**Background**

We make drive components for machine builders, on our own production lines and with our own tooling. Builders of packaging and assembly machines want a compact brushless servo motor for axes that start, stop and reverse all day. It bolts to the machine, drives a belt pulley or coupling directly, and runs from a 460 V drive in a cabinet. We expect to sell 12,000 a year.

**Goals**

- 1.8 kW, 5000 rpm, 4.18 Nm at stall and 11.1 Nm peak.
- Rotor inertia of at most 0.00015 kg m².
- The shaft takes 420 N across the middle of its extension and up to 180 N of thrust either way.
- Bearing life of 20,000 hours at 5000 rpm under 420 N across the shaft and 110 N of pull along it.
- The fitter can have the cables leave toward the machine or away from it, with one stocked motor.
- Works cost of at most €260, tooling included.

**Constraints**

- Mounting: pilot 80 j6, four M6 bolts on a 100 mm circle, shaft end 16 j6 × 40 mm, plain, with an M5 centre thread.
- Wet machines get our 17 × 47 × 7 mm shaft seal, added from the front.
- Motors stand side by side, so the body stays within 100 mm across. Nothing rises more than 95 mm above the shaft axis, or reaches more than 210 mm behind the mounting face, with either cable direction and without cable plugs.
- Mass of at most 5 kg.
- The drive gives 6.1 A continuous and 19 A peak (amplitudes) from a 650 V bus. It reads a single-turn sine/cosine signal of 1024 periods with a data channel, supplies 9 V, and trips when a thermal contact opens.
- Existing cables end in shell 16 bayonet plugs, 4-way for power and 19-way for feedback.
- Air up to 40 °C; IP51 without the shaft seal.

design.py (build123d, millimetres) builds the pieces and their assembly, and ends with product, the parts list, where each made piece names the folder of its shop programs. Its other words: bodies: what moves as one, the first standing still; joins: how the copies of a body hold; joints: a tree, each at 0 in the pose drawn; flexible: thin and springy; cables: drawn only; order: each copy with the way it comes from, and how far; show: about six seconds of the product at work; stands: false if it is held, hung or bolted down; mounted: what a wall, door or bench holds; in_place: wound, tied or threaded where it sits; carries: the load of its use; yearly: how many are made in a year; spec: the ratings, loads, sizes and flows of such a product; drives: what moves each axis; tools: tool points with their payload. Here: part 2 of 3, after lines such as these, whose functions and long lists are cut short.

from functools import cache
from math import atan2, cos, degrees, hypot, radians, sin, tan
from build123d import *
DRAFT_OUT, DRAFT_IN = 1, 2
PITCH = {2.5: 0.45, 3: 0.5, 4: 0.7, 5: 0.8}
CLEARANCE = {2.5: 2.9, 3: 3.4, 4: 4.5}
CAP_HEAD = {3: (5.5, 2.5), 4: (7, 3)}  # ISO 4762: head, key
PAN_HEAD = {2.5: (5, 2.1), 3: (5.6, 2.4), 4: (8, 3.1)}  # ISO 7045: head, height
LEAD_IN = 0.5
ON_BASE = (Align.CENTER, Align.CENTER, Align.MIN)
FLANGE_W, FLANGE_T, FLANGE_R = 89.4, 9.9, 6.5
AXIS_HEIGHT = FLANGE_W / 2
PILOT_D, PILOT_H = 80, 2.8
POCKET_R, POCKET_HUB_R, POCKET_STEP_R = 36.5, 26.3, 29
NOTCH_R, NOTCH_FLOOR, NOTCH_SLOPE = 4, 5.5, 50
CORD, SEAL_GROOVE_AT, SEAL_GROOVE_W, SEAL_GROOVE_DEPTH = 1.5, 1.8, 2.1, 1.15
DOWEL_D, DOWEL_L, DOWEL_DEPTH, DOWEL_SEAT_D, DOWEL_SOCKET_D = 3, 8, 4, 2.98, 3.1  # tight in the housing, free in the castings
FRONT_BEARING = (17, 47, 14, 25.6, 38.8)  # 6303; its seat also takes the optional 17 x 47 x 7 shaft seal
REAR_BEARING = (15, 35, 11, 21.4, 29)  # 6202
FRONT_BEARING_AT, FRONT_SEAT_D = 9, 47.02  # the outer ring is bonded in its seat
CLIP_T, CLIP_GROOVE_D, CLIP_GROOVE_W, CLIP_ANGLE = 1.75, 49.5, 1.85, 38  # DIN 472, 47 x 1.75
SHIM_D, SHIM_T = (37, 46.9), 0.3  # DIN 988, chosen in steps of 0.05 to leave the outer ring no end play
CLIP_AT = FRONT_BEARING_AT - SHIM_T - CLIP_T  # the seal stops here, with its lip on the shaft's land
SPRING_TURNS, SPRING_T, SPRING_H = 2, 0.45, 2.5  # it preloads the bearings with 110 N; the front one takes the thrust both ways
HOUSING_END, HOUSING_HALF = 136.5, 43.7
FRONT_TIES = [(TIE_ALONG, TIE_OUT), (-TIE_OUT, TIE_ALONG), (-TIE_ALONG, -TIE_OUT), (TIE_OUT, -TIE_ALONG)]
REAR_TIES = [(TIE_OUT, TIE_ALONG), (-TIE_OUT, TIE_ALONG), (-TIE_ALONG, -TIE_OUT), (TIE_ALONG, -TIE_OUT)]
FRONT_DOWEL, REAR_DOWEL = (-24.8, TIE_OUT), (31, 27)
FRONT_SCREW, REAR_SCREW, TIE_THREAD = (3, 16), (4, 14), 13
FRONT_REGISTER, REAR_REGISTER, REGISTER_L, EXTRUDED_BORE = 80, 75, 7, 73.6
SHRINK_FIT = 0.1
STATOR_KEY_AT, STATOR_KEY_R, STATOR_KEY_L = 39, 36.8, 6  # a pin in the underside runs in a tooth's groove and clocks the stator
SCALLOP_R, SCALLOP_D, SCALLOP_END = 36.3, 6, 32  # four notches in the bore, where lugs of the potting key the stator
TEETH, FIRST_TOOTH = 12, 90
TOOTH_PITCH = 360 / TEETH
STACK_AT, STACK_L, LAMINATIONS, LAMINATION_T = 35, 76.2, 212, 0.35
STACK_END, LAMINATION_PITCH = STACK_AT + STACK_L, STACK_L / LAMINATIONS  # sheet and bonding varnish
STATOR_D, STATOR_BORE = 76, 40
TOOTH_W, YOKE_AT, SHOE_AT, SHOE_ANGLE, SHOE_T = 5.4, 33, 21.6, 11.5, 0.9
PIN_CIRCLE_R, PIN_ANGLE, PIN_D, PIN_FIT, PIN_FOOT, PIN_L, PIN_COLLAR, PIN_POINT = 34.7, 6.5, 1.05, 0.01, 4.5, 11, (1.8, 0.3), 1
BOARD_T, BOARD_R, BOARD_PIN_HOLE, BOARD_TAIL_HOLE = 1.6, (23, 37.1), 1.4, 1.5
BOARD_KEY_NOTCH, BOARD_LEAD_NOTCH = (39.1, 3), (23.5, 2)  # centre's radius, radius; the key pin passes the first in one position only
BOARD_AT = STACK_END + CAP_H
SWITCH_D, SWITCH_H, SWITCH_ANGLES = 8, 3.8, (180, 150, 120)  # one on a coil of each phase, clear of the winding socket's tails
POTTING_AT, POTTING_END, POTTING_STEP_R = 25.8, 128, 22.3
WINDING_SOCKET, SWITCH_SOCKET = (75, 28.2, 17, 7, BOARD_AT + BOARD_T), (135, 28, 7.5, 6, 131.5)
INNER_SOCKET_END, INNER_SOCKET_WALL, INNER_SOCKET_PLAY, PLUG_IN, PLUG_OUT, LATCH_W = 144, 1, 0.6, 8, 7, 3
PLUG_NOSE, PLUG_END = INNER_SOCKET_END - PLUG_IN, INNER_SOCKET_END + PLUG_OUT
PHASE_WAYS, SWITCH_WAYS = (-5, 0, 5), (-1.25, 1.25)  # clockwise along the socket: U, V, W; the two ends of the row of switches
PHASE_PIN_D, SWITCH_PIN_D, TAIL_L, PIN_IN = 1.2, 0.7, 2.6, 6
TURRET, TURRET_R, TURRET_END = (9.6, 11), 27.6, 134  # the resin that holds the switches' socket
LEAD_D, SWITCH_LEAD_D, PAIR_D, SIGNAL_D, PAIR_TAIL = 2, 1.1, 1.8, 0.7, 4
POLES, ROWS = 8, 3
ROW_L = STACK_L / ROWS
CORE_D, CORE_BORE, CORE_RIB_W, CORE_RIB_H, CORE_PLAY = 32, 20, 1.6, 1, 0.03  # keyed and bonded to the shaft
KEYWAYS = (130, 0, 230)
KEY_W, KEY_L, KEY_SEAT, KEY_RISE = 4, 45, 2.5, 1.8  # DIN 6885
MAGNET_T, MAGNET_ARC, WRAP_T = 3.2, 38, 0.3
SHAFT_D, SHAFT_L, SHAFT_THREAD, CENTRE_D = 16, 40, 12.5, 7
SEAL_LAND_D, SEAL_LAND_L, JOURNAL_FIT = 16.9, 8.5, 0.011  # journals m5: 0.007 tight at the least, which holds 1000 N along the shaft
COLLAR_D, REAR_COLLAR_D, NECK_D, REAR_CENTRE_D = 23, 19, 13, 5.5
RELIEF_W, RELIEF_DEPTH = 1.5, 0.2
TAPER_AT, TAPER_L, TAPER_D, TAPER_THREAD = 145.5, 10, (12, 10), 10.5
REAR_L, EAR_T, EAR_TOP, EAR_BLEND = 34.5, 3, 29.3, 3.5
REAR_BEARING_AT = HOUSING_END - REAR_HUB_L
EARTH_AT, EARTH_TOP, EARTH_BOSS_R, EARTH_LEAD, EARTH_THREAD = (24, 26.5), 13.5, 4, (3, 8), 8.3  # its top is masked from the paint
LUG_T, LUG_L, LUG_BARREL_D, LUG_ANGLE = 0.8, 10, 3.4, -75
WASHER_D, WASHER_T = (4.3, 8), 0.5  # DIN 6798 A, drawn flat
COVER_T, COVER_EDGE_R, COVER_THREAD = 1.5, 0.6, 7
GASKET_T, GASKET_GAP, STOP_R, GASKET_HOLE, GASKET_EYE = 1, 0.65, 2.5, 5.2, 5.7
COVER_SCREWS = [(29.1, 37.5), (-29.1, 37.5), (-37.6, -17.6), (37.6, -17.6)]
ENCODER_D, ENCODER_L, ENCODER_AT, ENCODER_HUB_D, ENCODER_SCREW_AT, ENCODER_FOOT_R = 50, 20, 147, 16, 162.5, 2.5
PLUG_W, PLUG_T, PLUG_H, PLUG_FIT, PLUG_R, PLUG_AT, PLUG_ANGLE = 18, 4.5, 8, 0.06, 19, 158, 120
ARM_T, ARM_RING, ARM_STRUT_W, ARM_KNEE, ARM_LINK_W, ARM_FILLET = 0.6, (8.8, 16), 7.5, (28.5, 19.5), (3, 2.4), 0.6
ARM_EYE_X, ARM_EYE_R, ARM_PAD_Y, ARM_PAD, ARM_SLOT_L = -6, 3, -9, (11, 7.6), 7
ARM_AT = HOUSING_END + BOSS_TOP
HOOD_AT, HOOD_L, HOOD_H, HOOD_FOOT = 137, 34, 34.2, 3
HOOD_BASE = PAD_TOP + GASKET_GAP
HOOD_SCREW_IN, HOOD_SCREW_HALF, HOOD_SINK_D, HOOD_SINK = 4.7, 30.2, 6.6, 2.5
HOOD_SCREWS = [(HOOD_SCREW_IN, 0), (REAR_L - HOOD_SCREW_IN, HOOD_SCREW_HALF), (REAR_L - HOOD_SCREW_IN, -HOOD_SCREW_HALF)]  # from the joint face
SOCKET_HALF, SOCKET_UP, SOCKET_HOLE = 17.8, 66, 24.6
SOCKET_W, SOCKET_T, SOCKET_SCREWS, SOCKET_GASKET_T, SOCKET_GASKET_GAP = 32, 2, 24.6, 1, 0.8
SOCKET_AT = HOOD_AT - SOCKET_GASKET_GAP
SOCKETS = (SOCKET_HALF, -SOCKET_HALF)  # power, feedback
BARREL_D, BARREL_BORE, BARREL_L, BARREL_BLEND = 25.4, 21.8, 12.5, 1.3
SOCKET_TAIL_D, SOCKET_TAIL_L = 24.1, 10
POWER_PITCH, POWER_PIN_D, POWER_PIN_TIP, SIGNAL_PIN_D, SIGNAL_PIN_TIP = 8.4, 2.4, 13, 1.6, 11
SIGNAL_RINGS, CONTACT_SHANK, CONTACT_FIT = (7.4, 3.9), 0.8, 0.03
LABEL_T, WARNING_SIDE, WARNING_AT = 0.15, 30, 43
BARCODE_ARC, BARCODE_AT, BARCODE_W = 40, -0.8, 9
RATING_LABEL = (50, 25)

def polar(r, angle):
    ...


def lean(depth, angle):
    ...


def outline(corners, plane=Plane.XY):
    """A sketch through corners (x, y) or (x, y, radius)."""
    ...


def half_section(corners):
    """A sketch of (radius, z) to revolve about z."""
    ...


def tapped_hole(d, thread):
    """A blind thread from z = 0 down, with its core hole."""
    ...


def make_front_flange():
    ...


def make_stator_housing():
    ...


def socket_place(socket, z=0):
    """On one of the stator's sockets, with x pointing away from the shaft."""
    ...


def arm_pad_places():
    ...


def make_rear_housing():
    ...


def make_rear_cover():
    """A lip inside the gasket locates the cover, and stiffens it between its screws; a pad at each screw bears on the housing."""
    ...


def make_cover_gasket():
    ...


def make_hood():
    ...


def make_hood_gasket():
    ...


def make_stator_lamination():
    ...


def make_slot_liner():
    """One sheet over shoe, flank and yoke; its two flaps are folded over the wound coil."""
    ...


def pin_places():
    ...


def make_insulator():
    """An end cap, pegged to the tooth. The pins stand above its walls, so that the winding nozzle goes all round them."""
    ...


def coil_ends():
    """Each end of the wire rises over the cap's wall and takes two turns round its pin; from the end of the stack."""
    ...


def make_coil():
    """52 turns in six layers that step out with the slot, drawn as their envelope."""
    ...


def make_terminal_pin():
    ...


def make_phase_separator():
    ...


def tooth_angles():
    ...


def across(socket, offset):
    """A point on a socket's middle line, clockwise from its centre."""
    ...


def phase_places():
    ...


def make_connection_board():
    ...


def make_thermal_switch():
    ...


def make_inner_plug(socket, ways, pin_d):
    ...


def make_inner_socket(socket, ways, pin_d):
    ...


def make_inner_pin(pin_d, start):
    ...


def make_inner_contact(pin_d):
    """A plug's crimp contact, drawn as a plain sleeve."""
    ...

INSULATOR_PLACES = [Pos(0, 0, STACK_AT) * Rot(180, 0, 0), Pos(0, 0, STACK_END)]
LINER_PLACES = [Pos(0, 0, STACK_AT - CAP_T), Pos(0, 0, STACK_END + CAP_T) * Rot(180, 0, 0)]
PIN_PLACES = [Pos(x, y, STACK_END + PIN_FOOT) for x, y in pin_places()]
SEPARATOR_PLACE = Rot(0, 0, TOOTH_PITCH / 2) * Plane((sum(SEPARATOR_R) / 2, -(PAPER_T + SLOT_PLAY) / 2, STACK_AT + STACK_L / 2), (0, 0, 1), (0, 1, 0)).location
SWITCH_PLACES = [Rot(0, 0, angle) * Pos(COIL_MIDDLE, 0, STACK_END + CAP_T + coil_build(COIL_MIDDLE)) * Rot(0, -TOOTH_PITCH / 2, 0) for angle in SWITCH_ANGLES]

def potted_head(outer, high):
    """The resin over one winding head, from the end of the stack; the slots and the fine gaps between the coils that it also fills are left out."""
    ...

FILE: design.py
def make_potting():
    """One casting of resin round both winding heads, the switches, the board and the sockets' feet, joined through the slot openings; it leaves the bore bare."""
    bore, board_end = STATOR_BORE / 2, BOARD_AT + BOARD_T
    with BuildPart() as potting:
        with BuildSketch(Plane.XY.offset(STACK_AT)):
            with PolarLocations(bore + SHOE_T / 2, TEETH, FIRST_TOOTH + TOOTH_PITCH / 2):
                Rectangle(SHOE_T - 0.05, 2 * lean(bore, TOOTH_PITCH / 2 - SHOE_ANGLE))
        extrude(amount=STACK_L)
        with Locations(INSULATOR_PLACES[0]):
            add(potted_head((STATOR_D - SHRINK_FIT) / 2, STACK_AT - POTTING_AT))
        with BuildSketch(Plane.XY.offset(POTTING_AT)):
            with PolarLocations(SCALLOP_R, 4, 45):
                Circle(SCALLOP_D / 2)
            Circle(BOARD_R[1] + 0.2, mode=Mode.SUBTRACT)
        extrude(amount=SCALLOP_END - POTTING_AT)
        with Locations(INSULATOR_PLACES[1]):
            add(potted_head(REAR_REGISTER / 2, POTTING_END - STACK_END))
        with BuildSketch(Plane.XY.offset(POTTING_END)):
            with PolarLocations(TURRET_R, 1, SWITCH_SOCKET[0]):
                RectangleRounded(*TURRET, 1.5)
        extrude(amount=TURRET_END - POTTING_END)
        # room for the rear bearing's hub
        with Locations((0, 0, BOARD_AT)):
            Cylinder(POTTING_STEP_R, POTTING_END - BOARD_AT, align=ON_BASE, mode=Mode.SUBTRACT)
        # what lies in it
        revolve(half_section([(BOARD_R[0], BOARD_AT), (BOARD_R[1], BOARD_AT), (BOARD_R[1], board_end), (BOARD_R[0], board_end)]), Axis.Z, mode=Mode.SUBTRACT)
        with Locations(INSULATOR_PLACES[1]):
            with PolarLocations(0, TEETH, FIRST_TOOTH):
                add(coil_ends(), mode=Mode.SUBTRACT)
                with Locations(*pin_places()):
                    Cylinder(PIN_COLLAR[0] / 2, PIN_FOOT + PIN_L, align=ON_BASE, mode=Mode.SUBTRACT)
        with Locations(*SWITCH_PLACES):
            Cylinder(SWITCH_D / 2, 2 * SWITCH_H, mode=Mode.SUBTRACT)
        with Locations(*((x, y, board_end - TAIL_L) for x, y in phase_places())):
            Cylinder(PHASE_PIN_D / 2, TAIL_L, align=ON_BASE, mode=Mode.SUBTRACT)
        for socket in (WINDING_SOCKET, SWITCH_SOCKET):
            with BuildSketch(Plane(socket_place(socket, socket[4]))):
                RectangleRounded(socket[3], socket[2], 1)
            extrude(amount=INNER_SOCKET_END - socket[4], mode=Mode.SUBTRACT)
    return potting.part


# ---------------------------------------------------------------- rotor
def shaft_steps():
    """Half section of the shaft from its front end, with a lead-in at each step that something slides over."""
    front, rear, core = (FRONT_BEARING[0] + JOURNAL_FIT) / 2, (REAR_BEARING[0] + JOURNAL_FIT) / 2, (CORE_BORE - CORE_PLAY) / 2
    collar, journal_end = FRONT_BEARING_AT + FRONT_BEARING[2], REAR_BEARING_AT + REAR_BEARING[2] + 1
    return [(SHAFT_D / 2 - LEAD_IN, -SHAFT_L), (SHAFT_D / 2, LEAD_IN - SHAFT_L), (SHAFT_D / 2, 0), (SEAL_LAND_D / 2, LEAD_IN), (SEAL_LAND_D / 2, SEAL_LAND_L), (front, SEAL_LAND_L + LEAD_IN), (front, collar),
            (COLLAR_D / 2, collar), (COLLAR_D / 2, STACK_AT), (core, STACK_AT), (core, STACK_END), (REAR_COLLAR_D / 2, STACK_END + 2), (REAR_COLLAR_D / 2, REAR_BEARING_AT),
            (rear, REAR_BEARING_AT), (rear, journal_end - LEAD_IN), (rear - LEAD_IN, journal_end), (NECK_D / 2, journal_end), (NECK_D / 2, TAPER_AT - 1), (TAPER_D[0] / 2, TAPER_AT), (TAPER_D[1] / 2, TAPER_AT + TAPER_L)]


def shaft_reliefs():
    """(radius, start) of the grinding relief behind the seal's land and at each shoulder."""
    return [(SEAL_LAND_D / 2, SEAL_LAND_L - RELIEF_W), (FRONT_BEARING[0] / 2, FRONT_BEARING_AT + FRONT_BEARING[2] - RELIEF_W), (REAR_BEARING[0] / 2, REAR_BEARING_AT), (CORE_BORE / 2, STACK_AT)]


def make_shaft():
    end, centre, rear_centre = TAPER_AT + TAPER_L, CENTRE_D / 2, REAR_CENTRE_D / 2
    with BuildPart() as shaft:
        revolve(half_section([(0, centre / tan(radians(30)) - SHAFT_L), (centre, -SHAFT_L), *shaft_steps(), (rear_centre, end), (0, end - rear_centre / tan(radians(30)))]), Axis.Z)
        for r, z in shaft_reliefs():
            revolve(half_section([(r - RELIEF_DEPTH, z), (r + 1, z), (r + 1, z + RELIEF_W), (r - RELIEF_DEPTH, z + RELIEF_W)]), Axis.Z, mode=Mode.SUBTRACT)
        with Locations(Location((0, 0, -SHAFT_L), (180, 0, 0))):
            add(tapped_hole(5, SHAFT_THREAD), mode=Mode.SUBTRACT)
        with Locations((0, 0, end)):
            add(tapped_hole(4, TAPER_THREAD), mode=Mode.SUBTRACT)
        with BuildSketch(Plane((CORE_BORE / 2 - KEY_SEAT, 0, STACK_AT + STACK_L / 2), (0, 0, 1), (1, 0, 0))):
            SlotOverall(KEY_L, KEY_W)
        extrude(amount=KEY_W, mode=Mode.SUBTRACT)
    return shaft.part


def make_key():
    with BuildPart() as key:
        with BuildSketch(Plane((0, 0, 0), (0, 0, 1), (1, 0, 0))):
            SlotOverall(KEY_L, KEY_W)
        extrude(amount=KEY_W)
    return key.part


def core_bore(d):
    """The bore with its three keyways, one for each row's skew."""
    with BuildSketch() as bore:
        Circle(d / 2)
        for angle in KEYWAYS:
            with PolarLocations(CORE_BORE / 2, 1, angle):
                RectangleRounded(2 * KEY_RISE, KEY_W + 0.06, 0.25)
    return bore.sketch


def core_outline():
    with BuildSketch() as core:
        Circle(CORE_D / 2)
        with PolarLocations(CORE_D / 2, POLES, 180 / POLES):
            RectangleRounded(2 * CORE_RIB_H, CORE_RIB_W, 0.3)
    return core.sketch


def core_seat():
    """Half section of the bore as ground, with a lead-in at each end."""
    r = CORE_BORE / 2
    return [(r + 0.3, 0), (r, 1), (r, ROW_L - 1), (r + 0.3, ROW_L)]


def make_rotor_core():
    with BuildPart() as core:
        extrude(core_outline(), ROW_L)
        extrude(core_bore(CORE_BORE - 1), ROW_L, mode=Mode.SUBTRACT)
        revolve(half_section([(0, 0), *core_seat(), (0, ROW_L)]), Axis.Z, mode=Mode.SUBTRACT)
    return core.part


def make_magnet():
    inner, outer = CORE_D / 2, CORE_D / 2 + MAGNET_T
    with BuildPart() as magnet:
        revolve(half_section([(inner, 0.05), (outer, 0.05), (outer, ROW_L - 0.05), (inner, ROW_L - 0.05)]).rotate(Axis.Z, -MAGNET_ARC / 2), Axis.Z, MAGNET_ARC)
    return magnet.part


def make_rotor_wrap():
    with BuildPart() as wrap:
        with BuildSketch():
            Circle(CORE_D / 2 + MAGNET_T + WRAP_T)
            Circle(CORE_D / 2 + MAGNET_T, mode=Mode.SUBTRACT)
        extrude(amount=STACK_L)
    return wrap.part


def make_balance_putty():
    with BuildPart() as putty:
        with BuildSketch():
            SlotArc(CenterArc((0, 0), CORE_D / 2 - 2, -12, 24), 3.5)
        extrude(amount=2)
        fillet(putty.edges().group_by(Axis.Z)[-1], 1.2)
    return putty.part


# ---------------------------------------------------------------- bearings
def ball_track(bearing):
    """Radius of the balls' circle, and of a ball."""
    bore, outside, *_ = bearing
    return (bore + outside) / 4, 0.15 * (outside - bore)


def make_inner_ring(bearing):
    (bore, _, wide, land, _), (circle, ball) = bearing, ball_track(bearing)
    with BuildPart() as ring:
        revolve(half_section([(bore / 2, 0, 0.6), (land / 2, 0), (land / 2, wide), (bore / 2, wide, 0.6)]), Axis.Z)
        with Locations((0, 0, wide / 2)):
            Torus(circle, ball + 0.02, mode=Mode.SUBTRACT)
    return ring.part


def make_outer_ring(bearing):
    """The outer ring, with its balls and cage as one ring."""
    (_, outside, wide, _, race), (circle, ball) = bearing, ball_track(bearing)
    with BuildPart() as ring:
        revolve(half_section([(race / 2, 0), (outside / 2, 0, 0.6), (outside / 2, wide, 0.6), (race / 2, wide)]), Axis.Z)
        with Locations((0, 0, wide / 2)):
            Torus(circle, ball)
    return ring.part


def make_bearing_seal(bearing):
    _, _, _, land, race = bearing
    with BuildPart() as seal:
        revolve(half_section([(land / 2 + 0.1, 0.4), (race / 2, 0.4), (race / 2, 1.4), (land / 2 + 0.1, 1.4)]), Axis.Z)
    return seal.part


def make_circlip():
    groove, eye_r, eye_angle = CLIP_GROOVE_D / 2, 20.8, 17
    with BuildPart() as clip:
        with BuildSketch():
            Circle(groove)
            with Locations((0.9, 0)):
                Circle(groove - 3.6, mode=Mode.SUBTRACT)
            Polygon((0, 0), polar(2 * groove, -eye_angle), polar(2 * groove, eye_angle), align=None, mode=Mode.SUBTRACT)
            with Locations(polar(eye_r, eye_angle), polar(eye_r, -eye_angle)):
                Circle(3)
                Circle(1.25, mode=Mode.SUBTRACT)
        extrude(amount=CLIP_T)
    return clip.part


def make_washer(diameters, thick):
    with BuildPart() as washer:
        Cylinder(diameters[1] / 2, thick, align=ON_BASE)
        Hole(diameters[0] / 2)
    return washer.part


def make_wave_spring():
    """Three waves, as fitted; its nested turns are drawn as one."""
    outer, inner, thick, steps = REAR_BEARING[1] / 2 - 0.3, REAR_BEARING[4] / 2 + 0.2, SPRING_TURNS * SPRING_T, 24
    with BuildPart() as spring:
        for turn in (0, 180):
            sections = []
            for k in range(steps + 1):
                angle = turn + 180 * k / steps
                z = (SPRING_H - thick) * (1 + cos(radians(3 * angle))) / 2
                sections.append(half_section([(inner, z), (outer, z), (outer, z + thick), (inner, z + thick)]).rotate(Axis.Z, angle))
            loft(sections)
    return spring.part


def make_o_ring(register):
    with BuildPart() as ring:
        Torus((register - CORD) / 2, CORD / 2)
    return ring.part


# ---------------------------------------------------------------- encoder
def arm_screw_places():
    return [(side * ARM_EYE_X, side * ARM_KNEE[1]) for side in (1, -1)]


ENCODER_FOOT = ENCODER_AT - ARM_AT - ARM_T
PLUG_PLACE = Rot(0, 0, PLUG_ANGLE - 90) * Pos(0, PLUG_R, PLUG_AT - ENCODER_AT)


def make_encoder_body():
    """Bearings, optics and board inside; a keyed socket in its rim; two feet hold the torque arm clear of its face."""
    with BuildPart() as body:
        revolve(half_section([(ENCODER_HUB_D / 2 + 0.2, 0), (ENCODER_D / 2, 0, 0.5), (ENCODER_D / 2, 8), (ENCODER_D / 2 - 0.6, 8), (ENCODER_D / 2 - 0.6, ENCODER_L, 1.5), (ENCODER_HUB_D / 2 + 0.2, ENCODER_L)]), Axis.Z)
        with Locations(PLUG_PLACE):
            add(make_encoder_plug(PLUG_W - PLUG_FIT), mode=Mode.SUBTRACT)
        with Locations(*((x, y, -ENCODER_FOOT) for x, y in arm_screw_places())):
            Cylinder(ENCODER_FOOT_R, ENCODER_FOOT, align=ON_BASE)
            Cylinder(1.25, 6, align=ON_BASE, mode=Mode.SUBTRACT)
    return body.part


def make_encoder_hub():
    """The encoder's hollow shaft: a 1:5 taper socket, and the seat of the central screw."""
    mouth, floor, seat = TAPER_AT - ENCODER_AT, TAPER_AT + TAPER_L - ENCODER_AT, ENCODER_SCREW_AT - ENCODER_AT
    with BuildPart() as hub:
        revolve(half_section([(TAPER_D[0] / 2, mouth), (ENCODER_HUB_D / 2, mouth), (ENCODER_HUB_D / 2, ENCODER_L), (4, ENCODER_L), (4, seat), (CLEARANCE[4] / 2, seat),
                              (CLEARANCE[4] / 2, floor + 1), (TAPER_D[1] / 2, floor + 1), (TAPER_D[1] / 2, floor)]), Axis.Z)
    return hub.part


def make_encoder_plug(wide=PLUG_W):
    with BuildPart() as plug:
        Box(wide, PLUG_H, PLUG_T, align=(Align.CENTER, Align.MIN, Align.CENTER))
        with Locations((0, 0, PLUG_T / 2)):
            Box(3, PLUG_H, 1, align=(Align.CENTER, Align.MIN, Align.MIN))  # key
    return plug.part


def arm_slot_angle():
    """The slots lie round the shaft; they give 3 degrees each way to set the commutation."""
    return degrees(atan2(ARM_PAD_Y, ARM_KNEE[0])) + 90


def make_torque_arm():
    """A flat flexure: from each end of a strut, one link goes to the encoder and one to the housing. Twist only stretches them (3800 Nm/rad,
    over 1500 Hz with the encoder); they bend along the shaft (5 N/mm, so 3 N at 0.5) and across it (380 N/mm, so 11 N at a run-out of 0.03)."""
    (x, y), (inner_w, outer_w) = ARM_KNEE, ARM_LINK_W
    with BuildPart() as arm:
        with BuildSketch():
            Rectangle(3 * x, ARM_STRUT_W, rotation=degrees(atan2(y, x)))
            Rectangle(2 * x + outer_w, 2 * y + inner_w, mode=Mode.INTERSECT)
            Circle(ARM_RING[1])
            with PolarLocations(0, 2):
                with Locations(((x + ARM_EYE_X) / 2, y)):
                    Rectangle(x - ARM_EYE_X, inner_w)
                with Locations((x, (y + ARM_PAD_Y) / 2)):
                    Rectangle(outer_w, y - ARM_PAD_Y)
            with Locations(*arm_screw_places()):
                Circle(ARM_EYE_R)
            with Locations(*arm_pad_places()):
                SlotOverall(*ARM_PAD, rotation=arm_slot_angle())
            offset(amount=ARM_FILLET)
            offset(amount=-2 * ARM_FILLET)
            offset(amount=ARM_FILLET)
            Circle(ARM_RING[0], mode=Mode.SUBTRACT)
            with Locations(*arm_screw_places()):
                Circle(CLEARANCE[2.5] / 2, mode=Mode.SUBTRACT)
            with Locations(*arm_pad_places()):
                SlotOverall(ARM_SLOT_L, CLEARANCE[3], rotation=arm_slot_angle(), mode=Mode.SUBTRACT)
        extrude(amount=ARM_T)
    return arm.part


# ---------------------------------------------------------------- receptacles and wiring
def power_pins():
    """A, B, C: phases U, V, W; D: earth."""
    return [(x * POWER_PITCH / 2, y * POWER_PITCH / 2) for x, y in ((-1, -1), (-1, 1), (1, 1), (1, -1))]


def signal_places():
    """Positions A to M, N to U, and V."""
    return [*(polar(SIGNAL_RINGS[0], 90 + 30 * k) for k in range(12)), *(polar(SIGNAL_RINGS[1], 75 + 60 * k) for k in range(6)), (0, 0)]


def signal_pins():
    """A to F: sine, cosine and data pairs; N, P: 9 V supply; R, S: thermal switch."""
    return signal_places()[:6] + signal_places()[12:16]


def socket_plate():
    with BuildSketch() as plate:
        RectangleRounded(SOCKET_W, SOCKET_W, 3.4)
        with GridLocations(SOCKET_SCREWS, SOCKET_SCREWS, 2, 2):
            Circle(1.6, mode=Mode.SUBTRACT)
    return plate.sketch


def make_power_receptacle():
    nose = SOCKET_T + BARREL_L - 1
    with BuildPart() as body:
        extrude(socket_plate(), -SOCKET_T)
        revolve(half_section([(0, SOCKET_TAIL_L), (SOCKET_TAIL_D / 2, SOCKET_TAIL_L), (SOCKET_TAIL_D / 2, -SOCKET_T), (BARREL_BORE / 2, -SOCKET_T), (BARREL_BORE / 2, -SOCKET_T - 2), (9.9, -SOCKET_T - 2), (9.9, -nose), (0, -nose)]), Axis.Z)
        with BuildSketch(Plane.XY.offset(-nose)):
            with Locations(*power_pins()):
                Circle(3.4)
            with PolarLocations(7.6, 4):
                Circle(1.3)
        extrude(amount=nose - SOCKET_T - 2, mode=Mode.SUBTRACT)
        with Locations(*power_pins()):
            Hole((POWER_PIN_D + CONTACT_SHANK) / 2)
    return body.part


def make_feedback_receptacle():
    with BuildPart() as body:
        extrude(socket_plate(), -SOCKET_T)
        revolve(half_section([(0, SOCKET_TAIL_L), (SOCKET_TAIL_D / 2, SOCKET_TAIL_L), (SOCKET_TAIL_D / 2, -SOCKET_T), (BARREL_BORE / 2, -SOCKET_T), (BARREL_BORE / 2, -SOCKET_T - 2), (0, -SOCKET_T - 2)]), Axis.Z)
        with Locations(*signal_places()):
            Hole((SIGNAL_PIN_D + CONTACT_SHANK) / 2)
    return body.part


def make_barrel():
    """The receptacle's metal bayonet ring: three studs, five keyways."""
    foot, nose = BARREL_D / 2 + BARREL_BLEND + 0.1, -BARREL_L
    with BuildPart() as barrel:
        revolve(half_section([(BARREL_BORE / 2, 0), (foot, 0), (foot, -0.2), (BARREL_D / 2, -0.2, BARREL_BLEND), (BARREL_D / 2, nose, 0.3), (BARREL_BORE / 2, nose)]), Axis.Z)
        with BuildSketch(Plane.XY.offset(nose)):
            for angle, wide in ((90, 3), (190, 1.5), (235, 1.5), (325, 1.5), (350, 1.5)):
                with PolarLocations(BARREL_BORE / 2, 1, angle):
                    Rectangle(1.4, wide)
        extrude(amount=BARREL_L - 3, mode=Mode.SUBTRACT)
        with Locations((0, 0, nose + 3.3)):
            with PolarLocations(BARREL_D / 2 + 0.5, 3, 30):
                Cylinder(1, 1.6, rotation=(0, 90, 0))
    return barrel.part


def make_contact(d, tip):
    """A crimp pin: its tip in the barrel, its shank in the insert, its crimp end in the hood."""
    shank = (d + CONTACT_SHANK + CONTACT_FIT) / 2
    with BuildPart() as contact:
        revolve(half_section([(0, -tip), (d / 2, -tip, d / 2 - 0.2), (d / 2, -SOCKET_T - 2), (shank, -SOCKET_T - 2), (shank, SOCKET_TAIL_L),
                              (shank + 0.3, SOCKET_TAIL_L), (shank + 0.3, SOCKET_TAIL_L + 0.5), (0, SOCKET_TAIL_L + 0.5)]), Axis.Z)
    return contact.part


def make_receptacle_gasket():
    with BuildPart() as gasket:
        extrude(socket_plate(), SOCKET_GASKET_T)
        Hole(SOCKET_HOLE / 2)
    return gasket.part


def make_earth_lug():
    """A ring lug, its crimp barrel along +x."""
    with BuildPart() as lug:
        with BuildSketch():
            Circle(4)
            with Locations((4, 0)):
                Rectangle(8, LUG_BARREL_D)
            Circle(2.15, mode=Mode.SUBTRACT)
        extrude(amount=LUG_T)
        with Locations((0.75 * LUG_L, 0, LUG_BARREL_D / 2)):
            Cylinder(LUG_BARREL_D / 2, LUG_L / 2, rotation=(0, 90, 0))
    return lug.part


# ---------------------------------------------------------------- fasteners and labels
def make_cap_screw(d, length):
    head, key = CAP_HEAD[d]
    with BuildPart() as screw:
        revolve(half_section([(0, -length), (0.39 * d, -length), (d / 2, 0.12 * d - length), (d / 2, 0), (head / 2, 0), (head / 2, 0.9 * d), (0.45 * head, d), (0, d)]), Axis.Z)
        with BuildSketch(Plane.XY.offset(d)):
            RegularPolygon(key / 2, 6, major_radius=False)
        extrude(amount=-0.55 * d, mode=Mode.SUBTRACT)
    return screw.part


def make_pan_screw(d, length):
    head, high = PAN_HEAD[d]
    with BuildPart() as screw:
        revolve(half_section([(0, -length), (0.39 * d, -length), (d / 2, 0.12 * d - length), (d / 2, 0), (head / 2, 0), (head / 2, high, 0.55 * high), (0, high)]), Axis.Z)
        for angle in (0, 90):
            extrude(outline([(-0.27 * head, high), (-0.1 * head, 0.4 * high), (0.1 * head, 0.4 * high), (0.27 * head, high)], Plane.XZ.rotated((0, 0, angle))), 0.06 * head, both=True, mode=Mode.SUBTRACT)
    return screw.part


def make_dowel(length=DOWEL_L):
    r = DOWEL_D / 2
    with BuildPart() as dowel:
        revolve(half_section([(0, 0), (r - 0.3, 0), (r, 0.3), (r, length - 0.3), (r - 0.3, length), (0, length)]), Axis.Z)
    return dowel.part


def make_warning_label():
    with BuildPart() as label:
        extrude(outline([(0, -WARNING_SIDE / 2, 1), (lean(WARNING_SIDE / 2, 60), 0, 1), (0, WARNING_SIDE / 2, 1)]), LABEL_T)
    return label.part


def make_barcode_label():
    """It follows the outer wall of the lowest pocket."""
    r0, r1 = (POCKET_R - lean(z + PILOT_H, DRAFT_IN) for z in (BARCODE_AT, BARCODE_AT + BARCODE_W))
    with BuildPart() as label:
        revolve(half_section([(r0, 0), (r1, BARCODE_W), (r1 - LABEL_T, BARCODE_W), (r0 - LABEL_T, 0)]).rotate(Axis.Z, -BARCODE_ARC / 2), Axis.Z, BARCODE_ARC)
    return label.part


def make_rating_label():
    with BuildPart() as label:
        with BuildSketch():
            RectangleRounded(*RATING_LABEL, 2)
        extrude(amount=LABEL_T)
    return label.part


# ---------------------------------------------------------------- assembly
MOTOR = Pos(0, 0, AXIS_HEIGHT) * Plane.YZ.location
FLIP = Rot(180, 0, 0)
COVER_AT = HOUSING_END + REAR_L + GASKET_GAP


def at(z, x=0, y=0):
    """A place z behind the mounting face, x to the left of the shaft and y above it."""
    return MOTOR * Pos(x, y, z)


def upright(z, x, y):
    """The same place, for a piece whose own z points up."""
    return Pos(z, x, AXIS_HEIGHT + y)


if __name__ == "__main__":
    teeth = [MOTOR * Rot(0, 0, angle) for angle in tooth_angles()]
    rows = [at(STACK_AT + k * ROW_L) * Rot(0, 0, -angle) for k, angle in enumerate(KEYWAYS)]
    lamination, core, magnet, putty, dowel = make_stator_lamination(), make_rotor_core(), make_magnet(), make_balance_putty(), make_dowel()
    front_seal, rear_seal, barrel, socket_gasket = make_bearing_seal(FRONT_BEARING), make_bearing_seal(REAR_BEARING), make_barrel(), make_receptacle_gasket()
    front_screw, rear_screw, small_screw, arm_screw = make_cap_screw(*FRONT_SCREW), make_cap_screw(*REAR_SCREW), make_pan_screw(3, 8), make_pan_screw(2.5, 5)
    short_screw, power_contact, signal_contact = make_pan_screw(3, 6), make_contact(POWER_PIN_D, POWER_PIN_TIP), make_contact(SIGNAL_PIN_D, SIGNAL_PIN_TIP)
    phase_pin, phase_contact = make_inner_pin(PHASE_PIN_D, WINDING_SOCKET[4] - TAIL_L), make_inner_contact(PHASE_PIN_D)
    switch_pin, switch_contact = make_inner_pin(SWITCH_PIN_D, SWITCH_SOCKET[4]), make_inner_contact(SWITCH_PIN_D)
    corners = [(x * SOCKET_SCREWS / 2, y * SOCKET_SCREWS / 2) for x in (1, -1) for y in (1, -1)]
    assembly = Compound(children=[
        at(FLANGE_T) * make_stator_housing(),  # Stator housing-1
        at(0) * make_front_flange(),  # Front flange-1
        at(HOUSING_END) * make_rear_housing(),  # Rear housing-1
        at(COVER_AT - (GASKET_GAP + GASKET_T) / 2) * make_cover_gasket(),  # Cover gasket-1
        at(COVER_AT) * make_rear_cover(),  # Rear cover-1
        upright(HOUSING_END, 0, HOOD_BASE - (GASKET_GAP + GASKET_T) / 2) * make_hood_gasket(),  # Hood gasket-1
        upright(HOOD_AT, 0, HOOD_BASE) * make_hood(),  # Hood-1
        *[tooth * Pos(0, 0, STACK_AT + k * LAMINATION_PITCH) * lamination for tooth in teeth for k in range(LAMINATIONS)],  # Stator lamination
        *[tooth * place * make_insulator() for tooth in teeth for place in INSULATOR_PLACES],  # Insulator
        *[tooth * place * make_slot_liner() for tooth in teeth for place in LINER_PLACES],  # Slot liner
        *[tooth * Pos(0, 0, STACK_AT) * make_coil() for tooth in teeth],  # Coil
        *[tooth * place * make_terminal_pin() for tooth in teeth for place in PIN_PLACES],  # Terminal pin
        *[tooth * SEPARATOR_PLACE * make_phase_separator() for tooth in teeth],  # Phase separator
        *[MOTOR * place * make_thermal_switch() for place in SWITCH_PLACES],  # Thermal switch
        at(BOARD_AT) * make_connection_board(),  # Connection board-1
        at(0) * make_potting(),  # Potting-1
        at(STATOR_KEY_AT, 0, -STATOR_KEY_R) * Rot(90, 0, 0) * make_dowel(STATOR_KEY_L),  # Stator key pin-1
        MOTOR * socket_place(WINDING_SOCKET, WINDING_SOCKET[4]) * make_inner_socket(WINDING_SOCKET, PHASE_WAYS, PHASE_PIN_D),  # Winding socket-1
        *[at(WINDING_SOCKET[4] - TAIL_L, x, y) * phase_pin for x, y in phase_places()],  # Winding pin
        MOTOR * socket_place(WINDING_SOCKET, PLUG_NOSE) * make_inner_plug(WINDING_SOCKET, PHASE_WAYS, PHASE_PIN_D),  # Winding plug-1
        *[at(PLUG_NOSE, x, y) * phase_contact for x, y in phase_places()],  # Winding contact
        MOTOR * socket_place(SWITCH_SOCKET, SWITCH_SOCKET[4]) * make_inner_socket(SWITCH_SOCKET, SWITCH_WAYS, SWITCH_PIN_D),  # Thermal socket-1
        *[at(SWITCH_SOCKET[4], *across(SWITCH_SOCKET, way)) * switch_pin for way in SWITCH_WAYS],  # Thermal pin
        MOTOR * socket_place(SWITCH_SOCKET, PLUG_NOSE) * make_inner_plug(SWITCH_SOCKET, SWITCH_WAYS, SWITCH_PIN_D),  # Thermal plug-1
        *[at(PLUG_NOSE, *across(SWITCH_SOCKET, way)) * switch_contact for way in SWITCH_WAYS],  # Thermal contact
        at(0) * make_shaft(),  # Shaft-1
        at(STACK_AT + STACK_L / 2, CORE_BORE / 2 - KEY_SEAT) * make_key(),  # Key-1
        *[row * core for row in rows],  # Rotor core
        *[row * Rot(0, 0, k * 360 / POLES) * magnet for row in rows for k in range(POLES)],  # Magnet
        at(STACK_AT) * make_rotor_wrap(),  # Rotor wrap-1
        *[place * putty for place in (at(STACK_AT) * FLIP * Rot(0, 0, 60), at(STACK_END) * Rot(0, 0, 200))],  # Balance putty
        at(FRONT_BEARING_AT) * make_inner_ring(FRONT_BEARING),  # Front bearing inner ring-1
        at(FRONT_BEARING_AT) * make_outer_ring(FRONT_BEARING),  # Front bearing outer ring-1
        *[place * front_seal for place in (at(FRONT_BEARING_AT), at(FRONT_BEARING_AT + FRONT_BEARING[2]) * FLIP)],  # Front bearing seal
        at(FRONT_BEARING_AT - SHIM_T) * make_washer(SHIM_D, SHIM_T),  # Bearing shim-1
        at(CLIP_AT) * Rot(0, 0, CLIP_ANGLE) * make_circlip(),  # Circlip-1
        at(REAR_BEARING_AT) * make_inner_ring(REAR_BEARING),  # Rear bearing inner ring-1
        at(REAR_BEARING_AT) * make_outer_ring(REAR_BEARING),  # Rear bearing outer ring-1
        *[place * rear_seal for place in (at(REAR_BEARING_AT), at(REAR_BEARING_AT + REAR_BEARING[2]) * FLIP)],  # Rear bearing seal

        at(REAR_BEARING_AT + REAR_BEARING[2]) * make_wave_spring(),  # Wave spring-1
        at(REAR_BEARING_AT + REAR_BEARING[2] / 2) * make_o_ring(REAR_BEARING[1] + 2 * CORD),  # Bearing O-ring-1
        at(FLANGE_T + SEAL_GROOVE_AT + SEAL_GROOVE_W / 2) * make_o_ring(FRONT_REGISTER),  # Front O-ring-1
        at(HOUSING_END - SEAL_GROOVE_AT - SEAL_GROOVE_W / 2) * make_o_ring(REAR_REGISTER),  # Rear O-ring-1
        *[at(z - DOWEL_DEPTH, x, y) * dowel for z, (x, y) in ((FLANGE_T, FRONT_DOWEL), (HOUSING_END, REAR_DOWEL))],  # Dowel
        *[at(NOTCH_FLOOR, x, y) * FLIP * front_screw for x, y in FRONT_TIES],  # Flange screw
        *[at(HOUSING_END + EAR_T, x, y) * rear_screw for x, y in REAR_TIES],  # Rear housing screw
        at(ENCODER_AT) * make_encoder_body(),  # Encoder body-1
        at(ENCODER_AT) * make_encoder_hub(),  # Encoder hub-1
        at(ENCODER_SCREW_AT) * make_cap_screw(4, 16),  # Encoder screw-1
        at(ENCODER_AT) * PLUG_PLACE * make_encoder_plug(),  # Encoder plug-1
        at(ARM_AT) * make_torque_arm(),  # Torque arm-1
        *[at(ARM_AT, x, y) * FLIP * arm_screw for x, y in arm_screw_places()],  # Arm ring screw
        *[at(ARM_AT + ARM_T, x, y) * short_screw for x, y in arm_pad_places()],  # Arm wing screw
        at(HOUSING_END + EARTH_TOP, *EARTH_AT) * Rot(0, 0, LUG_ANGLE) * make_earth_lug(),  # Earth lug-1
        at(HOUSING_END + EARTH_TOP + LUG_T, *EARTH_AT) * make_washer(WASHER_D, WASHER_T),  # Earth washer-1
        at(HOUSING_END + EARTH_TOP + LUG_T + WASHER_T, *EARTH_AT) * make_pan_screw(4, 8),  # Earth screw-1
        *[at(COVER_AT + COVER_T, x, y) * small_screw for x, y in COVER_SCREWS],  # Cover screw
        upright(HOUSING_END + HOOD_SCREW_IN, 0, HOOD_BASE + HOOD_H - HOOD_SINK) * make_pan_screw(3, 40),  # Long hood screw-1
        *[upright(HOUSING_END + z, x, HOOD_BASE + HOOD_FOOT) * small_screw for z, x in HOOD_SCREWS[1:]],  # Hood screw
        at(SOCKET_AT, SOCKET_HALF, SOCKET_UP) * make_power_receptacle(),  # Power receptacle-1
        at(SOCKET_AT - SOCKET_T, SOCKET_HALF, SOCKET_UP) * barrel,  # Power barrel-1
        at(SOCKET_AT, -SOCKET_HALF, SOCKET_UP) * make_feedback_receptacle(),  # Feedback receptacle-1
        at(SOCKET_AT - SOCKET_T, -SOCKET_HALF, SOCKET_UP) * barrel,  # Feedback barrel-1
        *[at(HOOD_AT - (SOCKET_GASKET_GAP + SOCKET_GASKET_T) / 2, x, SOCKET_UP) * socket_gasket for x in SOCKETS],  # Receptacle gasket
        *[at(SOCKET_AT - SOCKET_T, x + dx, SOCKET_UP + dy) * FLIP * short_screw for x in SOCKETS for dx, dy in corners],  # Receptacle screw
        *[at(SOCKET_AT, SOCKET_HALF + x, SOCKET_UP + y) * power_contact for x, y in power_pins()],  # Power contact
        *[at(SOCKET_AT, x - SOCKET_HALF, SOCKET_UP + y) * signal_contact for x, y in signal_pins()],  # Signal contact
        upright(WARNING_AT, 0, HOUSING_HALF) * make_warning_label(),  # Warning label-1
        at(BARCODE_AT) * Rot(0, 0, -90) * make_barcode_label(),  # Barcode label-1
        at(COVER_AT + COVER_T, 0, 5) * make_rating_label(),  # Rating label-1
    ])


# ---------------------------------------------------------------- product
AHEAD, BEHIND, UP, DOWN = [-1, 0, 0], [1, 0, 0], [0, 0, 1], [0, 0, -1]


def point(z, x=0, y=0):
    return [z, x, AXIS_HEIGHT + y]


def copies(name, count, first=1):
    return [f"{name}-{k}" for k in range(first, first + count)]


def put(names, way, travel):
    return {"put": names if isinstance(names, list) else [names], "from": way, "travel": travel}


def outward(angle):
    return [0, *polar(1, angle)]


def spot(z, xy, way):
    return ["frame", point(z, *xy), way]


def beside(xy, distance, angle):
    return [a + b for a, b in zip(xy, polar(distance, angle))]


def cable(d, colour, through):
    return {"d": d, "finish": f"{colour} plastic", "through": through}


CRIMP_AT = SOCKET_AT + SOCKET_TAIL_L + 0.5
LEAD_BEND, PAIR_BEND, SWITCH_BEND = 6.5, 5.6, 3.4
# Each lead rises on its own side through bows (x, y, z), which give it the length for the hood turned round.
POWER_BOWS = [(13, 47, 158), (16, 47, 158), (18, 61, 162), (19, 54, 155)]
PAIR_BOWS = [((-12, 45, 150), (-10, 63, 165)), ((-24, 37, 150), (-7, 56, 163)), ((-23, 34, 159), (-5, 52, 160)), ((-10, 43, 151), (-3, 60, 160)), ((-27, 38, 149), (-14, 56, 164))]
PAIR_WAYS = (2, -6, -2, 6)  # along the encoder's plug


def rising(*bows):
    return [spot(z, (x, y), UP) for x, y, z in bows]


def power_lead(k, colour, way):
    x, y = power_pins()[k]
    return cable(LEAD_D, colour, [*way, *rising(POWER_BOWS[k]), spot(CRIMP_AT, (SOCKET_HALF + x, SOCKET_UP + y), AHEAD)])


def phase_lead(k, colour):
    """From the winding's plug outward, away from the feedback, and up through the window."""
    start, z, slant = phase_places()[k], PLUG_END + LEAD_BEND, 90 - WINDING_SOCKET[0]
    turn = beside(start, LEAD_BEND, slant)
    upward = beside(beside(turn, LEAD_BEND, slant + 90), LEAD_BEND, 0)
    return power_lead(k, colour, [spot(PLUG_END, start, BEHIND), spot(z, turn, outward(slant)), spot(z, upward, UP)])


def earth_lead():
    """It is the longest lead, and the last to pull out."""
    z, crimp, turn = HOUSING_END + EARTH_TOP + LUG_BARREL_D / 2, beside(EARTH_AT, LUG_L, LUG_ANGLE), beside(EARTH_AT, LUG_L + 10, LUG_ANGLE)
    return power_lead(3, "#7ab82e", [spot(z, crimp, outward(LUG_ANGLE)), spot(z, turn, outward(LUG_ANGLE)), spot(z + LEAD_BEND, beside(turn, LEAD_BEND, LUG_ANGLE), BEHIND),
                                     spot(z + 2 * LEAD_BEND, turn, outward(LUG_ANGLE + 170)), *rising((27, 35, PLUG_AT))])


def screened_pair(k, way):
    """A twisted pair in its screen, and its two short tails."""
    pins = signal_pins()[2 * k:2 * k + 2]
    x, y = ((a + b) / 2 for a, b in zip(*pins))
    fork = spot(CRIMP_AT + PAIR_TAIL, (x - SOCKET_HALF, SOCKET_UP + y), AHEAD)
    return [cable(PAIR_D, "grey", [*way, *rising(*PAIR_BOWS[k]), fork]),
            *(cable(SIGNAL_D, colour, [fork, spot(CRIMP_AT, (px - SOCKET_HALF, SOCKET_UP + py), AHEAD)]) for colour, (px, py) in zip(("white", "blue"), pins))]


def encoder_pair(k):
    return screened_pair(k, [spot(PLUG_AT, beside(polar(PLUG_R + PLUG_H, PLUG_ANGLE), PAIR_WAYS[k], PLUG_ANGLE - 90), outward(PLUG_ANGLE))])


def switch_pair():
    start, angle = across(SWITCH_SOCKET, 0), SWITCH_SOCKET[0]
    return screened_pair(len(PAIR_WAYS), [spot(PLUG_END, start, BEHIND), spot(PLUG_END + PAIR_BEND, beside(start, PAIR_BEND, angle), outward(angle))])


def switch_rim(k, side):
    """Where a lead leaves a thermal switch; side is +1 counter-clockwise."""
    x, y, z = (SWITCH_PLACES[k] * Pos(0, side * SWITCH_D / 2, SWITCH_H / 2)).position
    return z, (x, y)


def switch_leads():
    """The three switches in series, all in the resin: two links, and a lead from each end of the row through the board's notch to the socket."""
    angle, (first, _, last) = SWITCH_SOCKET[0], SWITCH_ANGLES
    z = switch_rim(0, 1)[0]
    links = [[spot(*switch_rim(k, -1), outward(SWITCH_ANGLES[k] - 90)), spot(*switch_rim(k + 1, 1), outward(SWITCH_ANGLES[k + 1] - 90))] for k in range(2)]
    leads = []
    for k, end, side, way in ((0, first, 1, SWITCH_WAYS[0]), (2, last, -1, SWITCH_WAYS[1])):
        rim, tangent = switch_rim(k, side)[1], end + 90 * side
        turn = [spot(z, rim, outward(tangent)), spot(z, beside(beside(rim, SWITCH_BEND, tangent), SWITCH_BEND, end + 180), outward(end + 180)), spot(z, beside(rim, 2 * SWITCH_BEND, end + 180), outward(tangent + 180))]
        leads.append([*turn, spot(z, polar(SHOE_AT, angle + 13 * side), outward(angle - 66 * side)), spot(BOARD_AT, beside(polar(BOARD_LEAD_NOTCH[0], angle), 0.7, angle + 90 * side), BEHIND),
                      spot(SWITCH_SOCKET[4], across(SWITCH_SOCKET, way), BEHIND)])
    return [cable(SWITCH_LEAD_D, "white", way) for way in (*links, *leads)]


def tooth_steps(k):
    """Laminations stacked, capped, lined, pinned and wound; then the liners' flaps are folded down and the separator is stuck over them."""
    (front, rear), liners, angle = copies("Insulator", 2, 2 * k + 1), copies("Slot liner", 2, 2 * k + 1), tooth_angles()[k]
    return [*(put(name, BEHIND, 1) for name in copies("Stator lamination", LAMINATIONS, k * LAMINATIONS + 1)),
            put(front, AHEAD, 5), put(rear, BEHIND, 5), put(liners[0], outward(angle + 90), 10), put(liners[1], outward(angle - 90), 10),
            put(copies("Terminal pin", 2, 2 * k + 1), BEHIND, 12), {"put": [f"Coil-{k + 1}"], "in_place": "wound"}, put(f"Phase separator-{k + 1}", outward(angle + TOOTH_PITCH / 2 + 90), 5)]


def half_ring_steps(first):
    """Six wound teeth, each laid with its rib into the groove of the one before."""
    return [put(f"@tooth {k + 1}", outward(tooth_angles()[k] + TOOTH_PITCH / 2 - 90), 40) for k in range(first, first + TEETH // 2)]


def tooth_joins(k):
    stack, pins, liners = copies("Stator lamination", LAMINATIONS, k * LAMINATIONS + 1), copies("Terminal pin", 2, 2 * k + 1), copies("Slot liner", 2, 2 * k + 1)
    neighbour = copies("Stator lamination", LAMINATIONS, (k + 1) % TEETH * LAMINATIONS + 1)
    return [*([a, b, "glue"] for a, b in zip(stack, stack[1:])),  # bonding varnish
            [stack[LAMINATIONS // 2], neighbour[LAMINATIONS // 2], "weld"],  # a laser seam of 10 J/mm down the whole stack, 3.3 from the slot; listed at its middle sheet
            [stack[0], "Potting-1", "glue"], [f"Coil-{k + 1}", "Potting-1", "glue"], [f"Phase separator-{k + 1}", liners[0], "glue"],
            *([liner, f"Coil-{k + 1}", "glue"] for liner in liners),  # the resin soaks them
            *([name, "Potting-1", "glue"] for name in copies("Insulator", 2, 2 * k + 1)),
            *([pin, other, how] for pin in pins for other, how in ((f"Insulator-{2 * k + 2}", "press"), (f"Coil-{k + 1}", "solder"), ("Connection board-1", "solder")))]


PAINT = "#46444d paint"
FRONT_BEARING_NAME, REAR_BEARING_NAME = (f"ball bearing {size}, ACM seals and polyurea grease for 150 C" for size in ("6303-2RS C3, 17 x 47 x 14", "6202-2RS C3, 15 x 35 x 11"))
ENCODER_NAME = "optical servo encoder 50 mm, single turn, 1024 sin/cos periods with data channel, 9 V 80 mA"
POWER_NAME, FEEDBACK_NAME = "bayonet receptacle shell 16, 4 way, 600 V 30 A", "bayonet receptacle shell 16, 19 way"
WINDING_SOCKET_NAME, WINDING_PLUG_NAME = (f"keyed {kind}, 3 way, 5 mm pitch, 600 V 20 A, 180 C" for kind in ("board header", "latching crimp plug"))
THERMAL_SOCKET_NAME, THERMAL_PLUG_NAME = (f"keyed {kind}, 2 way, 2.5 mm pitch, 180 C" for kind in ("sealed crimp housing", "latching crimp plug"))
FRONT_BEARING_PARTS = ["Front bearing inner ring-1", "Front bearing outer ring-1", *copies("Front bearing seal", 2)]
REAR_BEARING_PARTS = ["Rear bearing inner ring-1", "Rear bearing outer ring-1", *copies("Rear bearing seal", 2)]

product = {
    "name": "Low-inertia AC servo motor, 100 mm flange, 1.8 kW",
    "yearly": 12000,
    "pieces": {
        "Stator housing": {"folder": "stator_housing", "material": "aluminium 6063-T6", "finish": PAINT},
        "Front flange": {"folder": "front_flange", "material": "aluminium A380", "finish": "aluminium", "inside": PAINT},  # the rim is painted; face, pilot and bearing seat are masked and bare
        "Rear housing": {"folder": "rear_housing", "material": "aluminium A380", "finish": PAINT},
        "Cover gasket": {"folder": "cover_gasket", "material": "foam", "finish": "black rubber"},  # closed-cell silicone sponge for 200 C
        "Rear cover": {"folder": "rear_cover", "material": "aluminium A380", "finish": PAINT},
        "Hood gasket": {"folder": "hood_gasket", "material": "foam", "finish": "black rubber"},  # closed-cell silicone sponge for 200 C
        "Hood": {"folder": "hood", "material": "aluminium A380", "finish": PAINT},
        "Stator lamination": {"folder": "stator_lamination", "material": "electrical steel M270-35A", "finish": "steel"},  # the strip comes coated with bonding varnish, which insulates the sheets
        "Insulator": {"folder": "insulator", "material": "PPS-GF40", "finish": "#e6dcc0 plastic"},
        "Slot liner": {"folder": "slot_liner", "material": "card", "finish": "#efe6cf plastic"},  # aramid paper, class H
        # wire, resin, banding tape and putty are bought; coil, potting, wrap and weights are formed from them in place
        "Coil": {"bought": "enamelled copper winding wire 0.75, grade 2, class 200, 52 turns, 4.3 A, 10 W", "material": "copper", "finish": "copper", "grams": 39},
        "Terminal pin": {"bought": "tinned terminal pin with collar and point, 1.05 x 11", "material": "phosphor bronze", "finish": "tin"},
        "Phase separator": {"folder": "phase_separator", "material": "card", "finish": "#efe6cf plastic"},  # self-adhesive aramid paper, class H
        "Thermal switch": {"bought": "bimetal thermal switch 155 C, normally closed, 2.5 A, double cap and sleeved leads: reinforced insulation for 600 V windings, 4 kV test", "finish": "white plastic", "grams": 1},
        "Connection board": {"folder": "connection_board", "material": "FR4"},
        "Winding socket": {"bought": WINDING_SOCKET_NAME, "material": "PPS-GF40", "finish": "#e6dcc0 plastic", "grams": 2.5},
        "Winding pin": {"bought": WINDING_SOCKET_NAME, "material": "phosphor bronze", "finish": "gold"},
        "Winding plug": {"bought": WINDING_PLUG_NAME, "material": "PPS-GF40", "finish": "black plastic", "grams": 1.5},
        "Winding contact": {"bought": WINDING_PLUG_NAME, "material": "phosphor bronze", "finish": "gold"},
        "Thermal socket": {"bought": THERMAL_SOCKET_NAME, "material": "PPS-GF40", "finish": "#e6dcc0 plastic", "grams": 0.6},
        "Thermal pin": {"bought": THERMAL_SOCKET_NAME, "material": "phosphor bronze", "finish": "gold"},
        "Thermal plug": {"bought": THERMAL_PLUG_NAME, "material": "PPS-GF40", "finish": "white plastic", "grams": 0.5},
        "Thermal contact": {"bought": THERMAL_PLUG_NAME, "material": "phosphor bronze", "finish": "gold"},
        "Stator key pin": {"bought": "ISO2338 3x6"},
        "Potting": {"bought": "heat-conducting epoxy resin for vacuum potting, class H", "material": "resin", "finish": "#8a5a2b plastic", "grams": 140},
        "Shaft": {"folder": "shaft", "material": "alloy steel 42CrMo4", "finish": "steel"},
        "Key": {"bought": "parallel key DIN 6885 A 4 x 4 x 45", "material": "steel C45", "finish": "steel"},
        "Rotor core": {"folder": "rotor_core", "material": "sintered steel", "finish": "steel"},
        "Magnet": {"bought": "NdFeB arc magnet N38UH, R16 x R19.2 x 25.3, 38 degrees, nickel plated, unmagnetised", "finish": "nickel", "grams": 7.1},
        "Rotor wrap": {"bought": "glass fibre banding tape with epoxy, 0.3", "material": "fabric", "finish": "#cfd3b4 plastic", "grams": 5},
        "Balance putty": {"bought": "epoxy balancing putty", "material": "resin", "finish": "#3a6ea5 plastic", "grams": 0.1},
        "Front bearing inner ring": {"bought": FRONT_BEARING_NAME, "finish": "steel", "grams": 31},
        "Front bearing outer ring": {"bought": FRONT_BEARING_NAME, "finish": "steel", "grams": 80},
        "Front bearing seal": {"bought": FRONT_BEARING_NAME, "finish": "black rubber", "grams": 1.5},
        "Bearing shim": {"bought": "shim ring DIN 988, 37 x 47 x 0.3", "material": "spring steel", "finish": "steel"},
        "Circlip": {"bought": "circlip for bores DIN 472, 47 x 1.75", "material": "spring steel", "finish": "blackened steel", "flexible": True},
        "Rear bearing inner ring": {"bought": REAR_BEARING_NAME, "finish": "steel", "grams": 15},
        "Rear bearing outer ring": {"bought": REAR_BEARING_NAME, "finish": "steel", "grams": 29},
        "Rear bearing seal": {"bought": REAR_BEARING_NAME, "finish": "black rubber", "grams": 0.5},
        "Wave spring": {"bought": "nested wave spring washer for a 35 bearing seat, two turns, free height 4.1, 110 N at 2.5", "material": "spring steel", "finish": "blackened steel", "flexible": True},
        "Bearing O-ring": {"bought": "ORING 35x1.5", "material": "rubber FKM"},
        "Front O-ring": {"bought": "ORING 77x1.5", "material": "rubber FKM"},
        "Rear O-ring": {"bought": "ORING 72x1.5", "material": "rubber FKM"},
        "Dowel": {"bought": "ISO2338 3x8"},
        "Flange screw": {"bought": "ISO4762 M3x16", "finish": "blackened steel"},
        "Rear housing screw": {"bought": "ISO4762 M4x14", "finish": "blackened steel"},
        "Encoder body": {"bought": ENCODER_NAME, "finish": "aluminium", "grams": 115,
                         "threads": [{"male": False, "d": 2.5, "pitch": PITCH[2.5], "from": [x, y, -ENCODER_FOOT], "to": [x, y, 6 - ENCODER_FOOT]} for x, y in arm_screw_places()]},
        "Encoder hub": {"bought": ENCODER_NAME, "finish": "steel", "grams": 25},
        "Encoder screw": {"bought": "ISO4762 M4x16"},
        "Encoder plug": {"bought": "keyed crimp plug, 8 way and screen, 2 mm pitch, 130 C", "material": "PA6-GF30", "finish": "#2f6fd0 plastic", "grams": 1},
        "Torque arm": {"folder": "torque_arm", "material": "stainless spring steel 301"},
        "Arm ring screw": {"bought": "ISO7045 M2.5x5"},
        "Arm wing screw": {"bought": "ISO7045 M3x6"},
        "Earth lug": {"bought": "crimp ring terminal M4, 1 mm2", "material": "copper", "finish": "tin"},
        "Earth washer": {"bought": "serrated lock washer DIN 6798 A 4.3", "material": "spring steel", "finish": "zinc steel"},
        "Earth screw": {"bought": "ISO7045 M4x8"},
        "Cover screw": {"bought": "ISO7045 M3x8", "finish": "blackened steel"},
        "Long hood screw": {"bought": "cross-recessed pan head screw DIN 7985, M3 x 40", "material": "bolt steel 23MnB4", "finish": "blackened steel",
                            "threads": [{"male": True, "d": 3, "pitch": PITCH[3], "from": [0, 0, 0], "to": [0, 0, -40]}]},
        "Hood screw": {"bought": "ISO7045 M3x8", "finish": "blackened steel"},
        # a receptacle's square flange is of one metal with its barrel, and earthed through its screws; it is drawn with the insert
        "Power receptacle": {"bought": POWER_NAME, "material": "PA6-GF30 V0", "finish": "#34333a plastic", "grams": 9},
        "Power barrel": {"bought": POWER_NAME, "material": "zinc", "finish": "nickel", "grams": 9},
        "Feedback receptacle": {"bought": FEEDBACK_NAME, "material": "PA6-GF30 V0", "finish": "#34333a plastic", "grams": 7},
        "Feedback barrel": {"bought": FEEDBACK_NAME, "material": "zinc", "finish": "nickel", "grams": 9},
        "Receptacle gasket": {"bought": "flange gasket for shell 16 receptacles", "material": "rubber NBR", "finish": "black rubber"},
        "Receptacle screw": {"bought": "ISO7045 M3x6", "finish": "blackened steel"},
        "Power contact": {"bought": "crimp pin contact 2.4, 30 A, gold plated", "material": "brass C360", "finish": "gold"},
        "Signal contact": {"bought": "crimp pin contact 1.6, gold plated", "material": "brass C360", "finish": "gold"},
        "Warning label": {"bought": "self-adhesive polyester warning triangle, 30 mm", "material": "PET", "finish": "#f2e03c plastic"},
        "Barcode label": {"bought": "self-adhesive polyester label 25 x 9", "material": "PET", "finish": "white plastic"},
        "Rating label": {"bought": "self-adhesive polyester label 50 x 25", "material": "PET", "finish": "#c8c8cc plastic"},
    },
    "bodies": {
        "frame": ["Stator housing-1"],
        "rotor": ["Shaft-1", "Key-1", *copies("Rotor core", ROWS), *copies("Magnet", ROWS * POLES), "Rotor wrap-1", *copies("Balance putty", 2),
                  "Front bearing inner ring-1", "Rear bearing inner ring-1", "Encoder hub-1", "Encoder screw-1"],
    },
    "joins": [
        *(join for k in range(TEETH) for join in tooth_joins(k)),
        # the housing is also shrunk and bonded onto the whole ring of teeth, and the potting's lugs key it
        ["Potting-1", "Stator housing-1", "glue"], ["Connection board-1", "Potting-1", "glue"], ["Thermal socket-1", "Potting-1", "glue"],
        *([pin, "Connection board-1", "solder"] for pin in copies("Winding pin", 3)), ["Stator key pin-1", "Stator housing-1", "press"],
        *([f"Thermal switch-{k + 1}", f"Coil-{round((FIRST_TOOTH - angle) / TOOTH_PITCH) % TEETH + 1}", "glue"] for k, angle in enumerate(SWITCH_ANGLES)),  # flat on the coil's head
        *([core, "Shaft-1", "glue"] for core in copies("Rotor core", ROWS)),  # retaining compound for 200 C; the key takes the torque
        *([f"Magnet-{k + 1}", f"Rotor core-{k // POLES + 1}", "glue"] for k in range(ROWS * POLES)),
        *(["Rotor wrap-1", f"Magnet-{k * POLES + 1}", "glue"] for k in range(ROWS)),
        ["Balance putty-1", "Rotor core-1", "glue"], ["Balance putty-2", f"Rotor core-{ROWS}", "glue"],
        ["Front bearing inner ring-1", "Shaft-1", "press"], ["Rear bearing inner ring-1", "Shaft-1", "press"],
        ["Front bearing outer ring-1", "Front flange-1", "glue"],  # retaining compound for 200 C
        *([dowel, "Stator housing-1", "press"] for dowel in copies("Dowel", 2)),
        # contacts and plugs click into latches of their own
        *([pin, "Power receptacle-1", "press"] for pin in copies("Power contact", 4)),
        *([pin, "Feedback receptacle-1", "press"] for pin in copies("Signal contact", 10)),
        ["Encoder plug-1", "Encoder body-1", "press"], ["Winding plug-1", "Winding socket-1", "press"], ["Thermal plug-1", "Thermal socket-1", "press"],
        ["Circlip-1", "Front flange-1", "snap"],
        # thread locker
        ["Encoder screw-1", "Shaft-1", "glue"], *([screw, "Encoder body-1", "glue"] for screw in copies("Arm ring screw", 2)),
        *([screw, "Rear housing-1", "glue"] for screw in (*copies("Arm wing screw", 2), *copies("Cover screw", 4), *copies("Hood screw", 2), "Long hood screw-1")),
        *([screw, "Stator housing-1", "glue"] for screw in (*copies("Flange screw", 4), *copies("Rear housing screw", 4))),
        ["Warning label-1", "Stator housing-1", "glue"], ["Barcode label-1", "Front flange-1", "glue"], ["Rating label-1", "Rear cover-1", "glue"],
    ],
    "joints": [{"name": "shaft", "type": "hinge", "on": "frame", "moves": "rotor", "at": point(FRONT_BEARING_AT + FRONT_BEARING[2] / 2), "axis": BEHIND}],
    "drives": [{"joint": "shaft", "by": ["Coil-1", "Magnet-1"], "rated": 4.18, "peak": 11.1, "speed": 30000, "brake": False}],  # all coils drive all magnets
    "tools": [{"on": "Shaft-1", "at": point(-SHAFT_L / 2), "payload_kg": 42.8}],  # a belt's pull of 420 N across the middle of the shaft end, as a weight
    "carries": [{"on": ["Shaft-1"], "newtons": 420}],
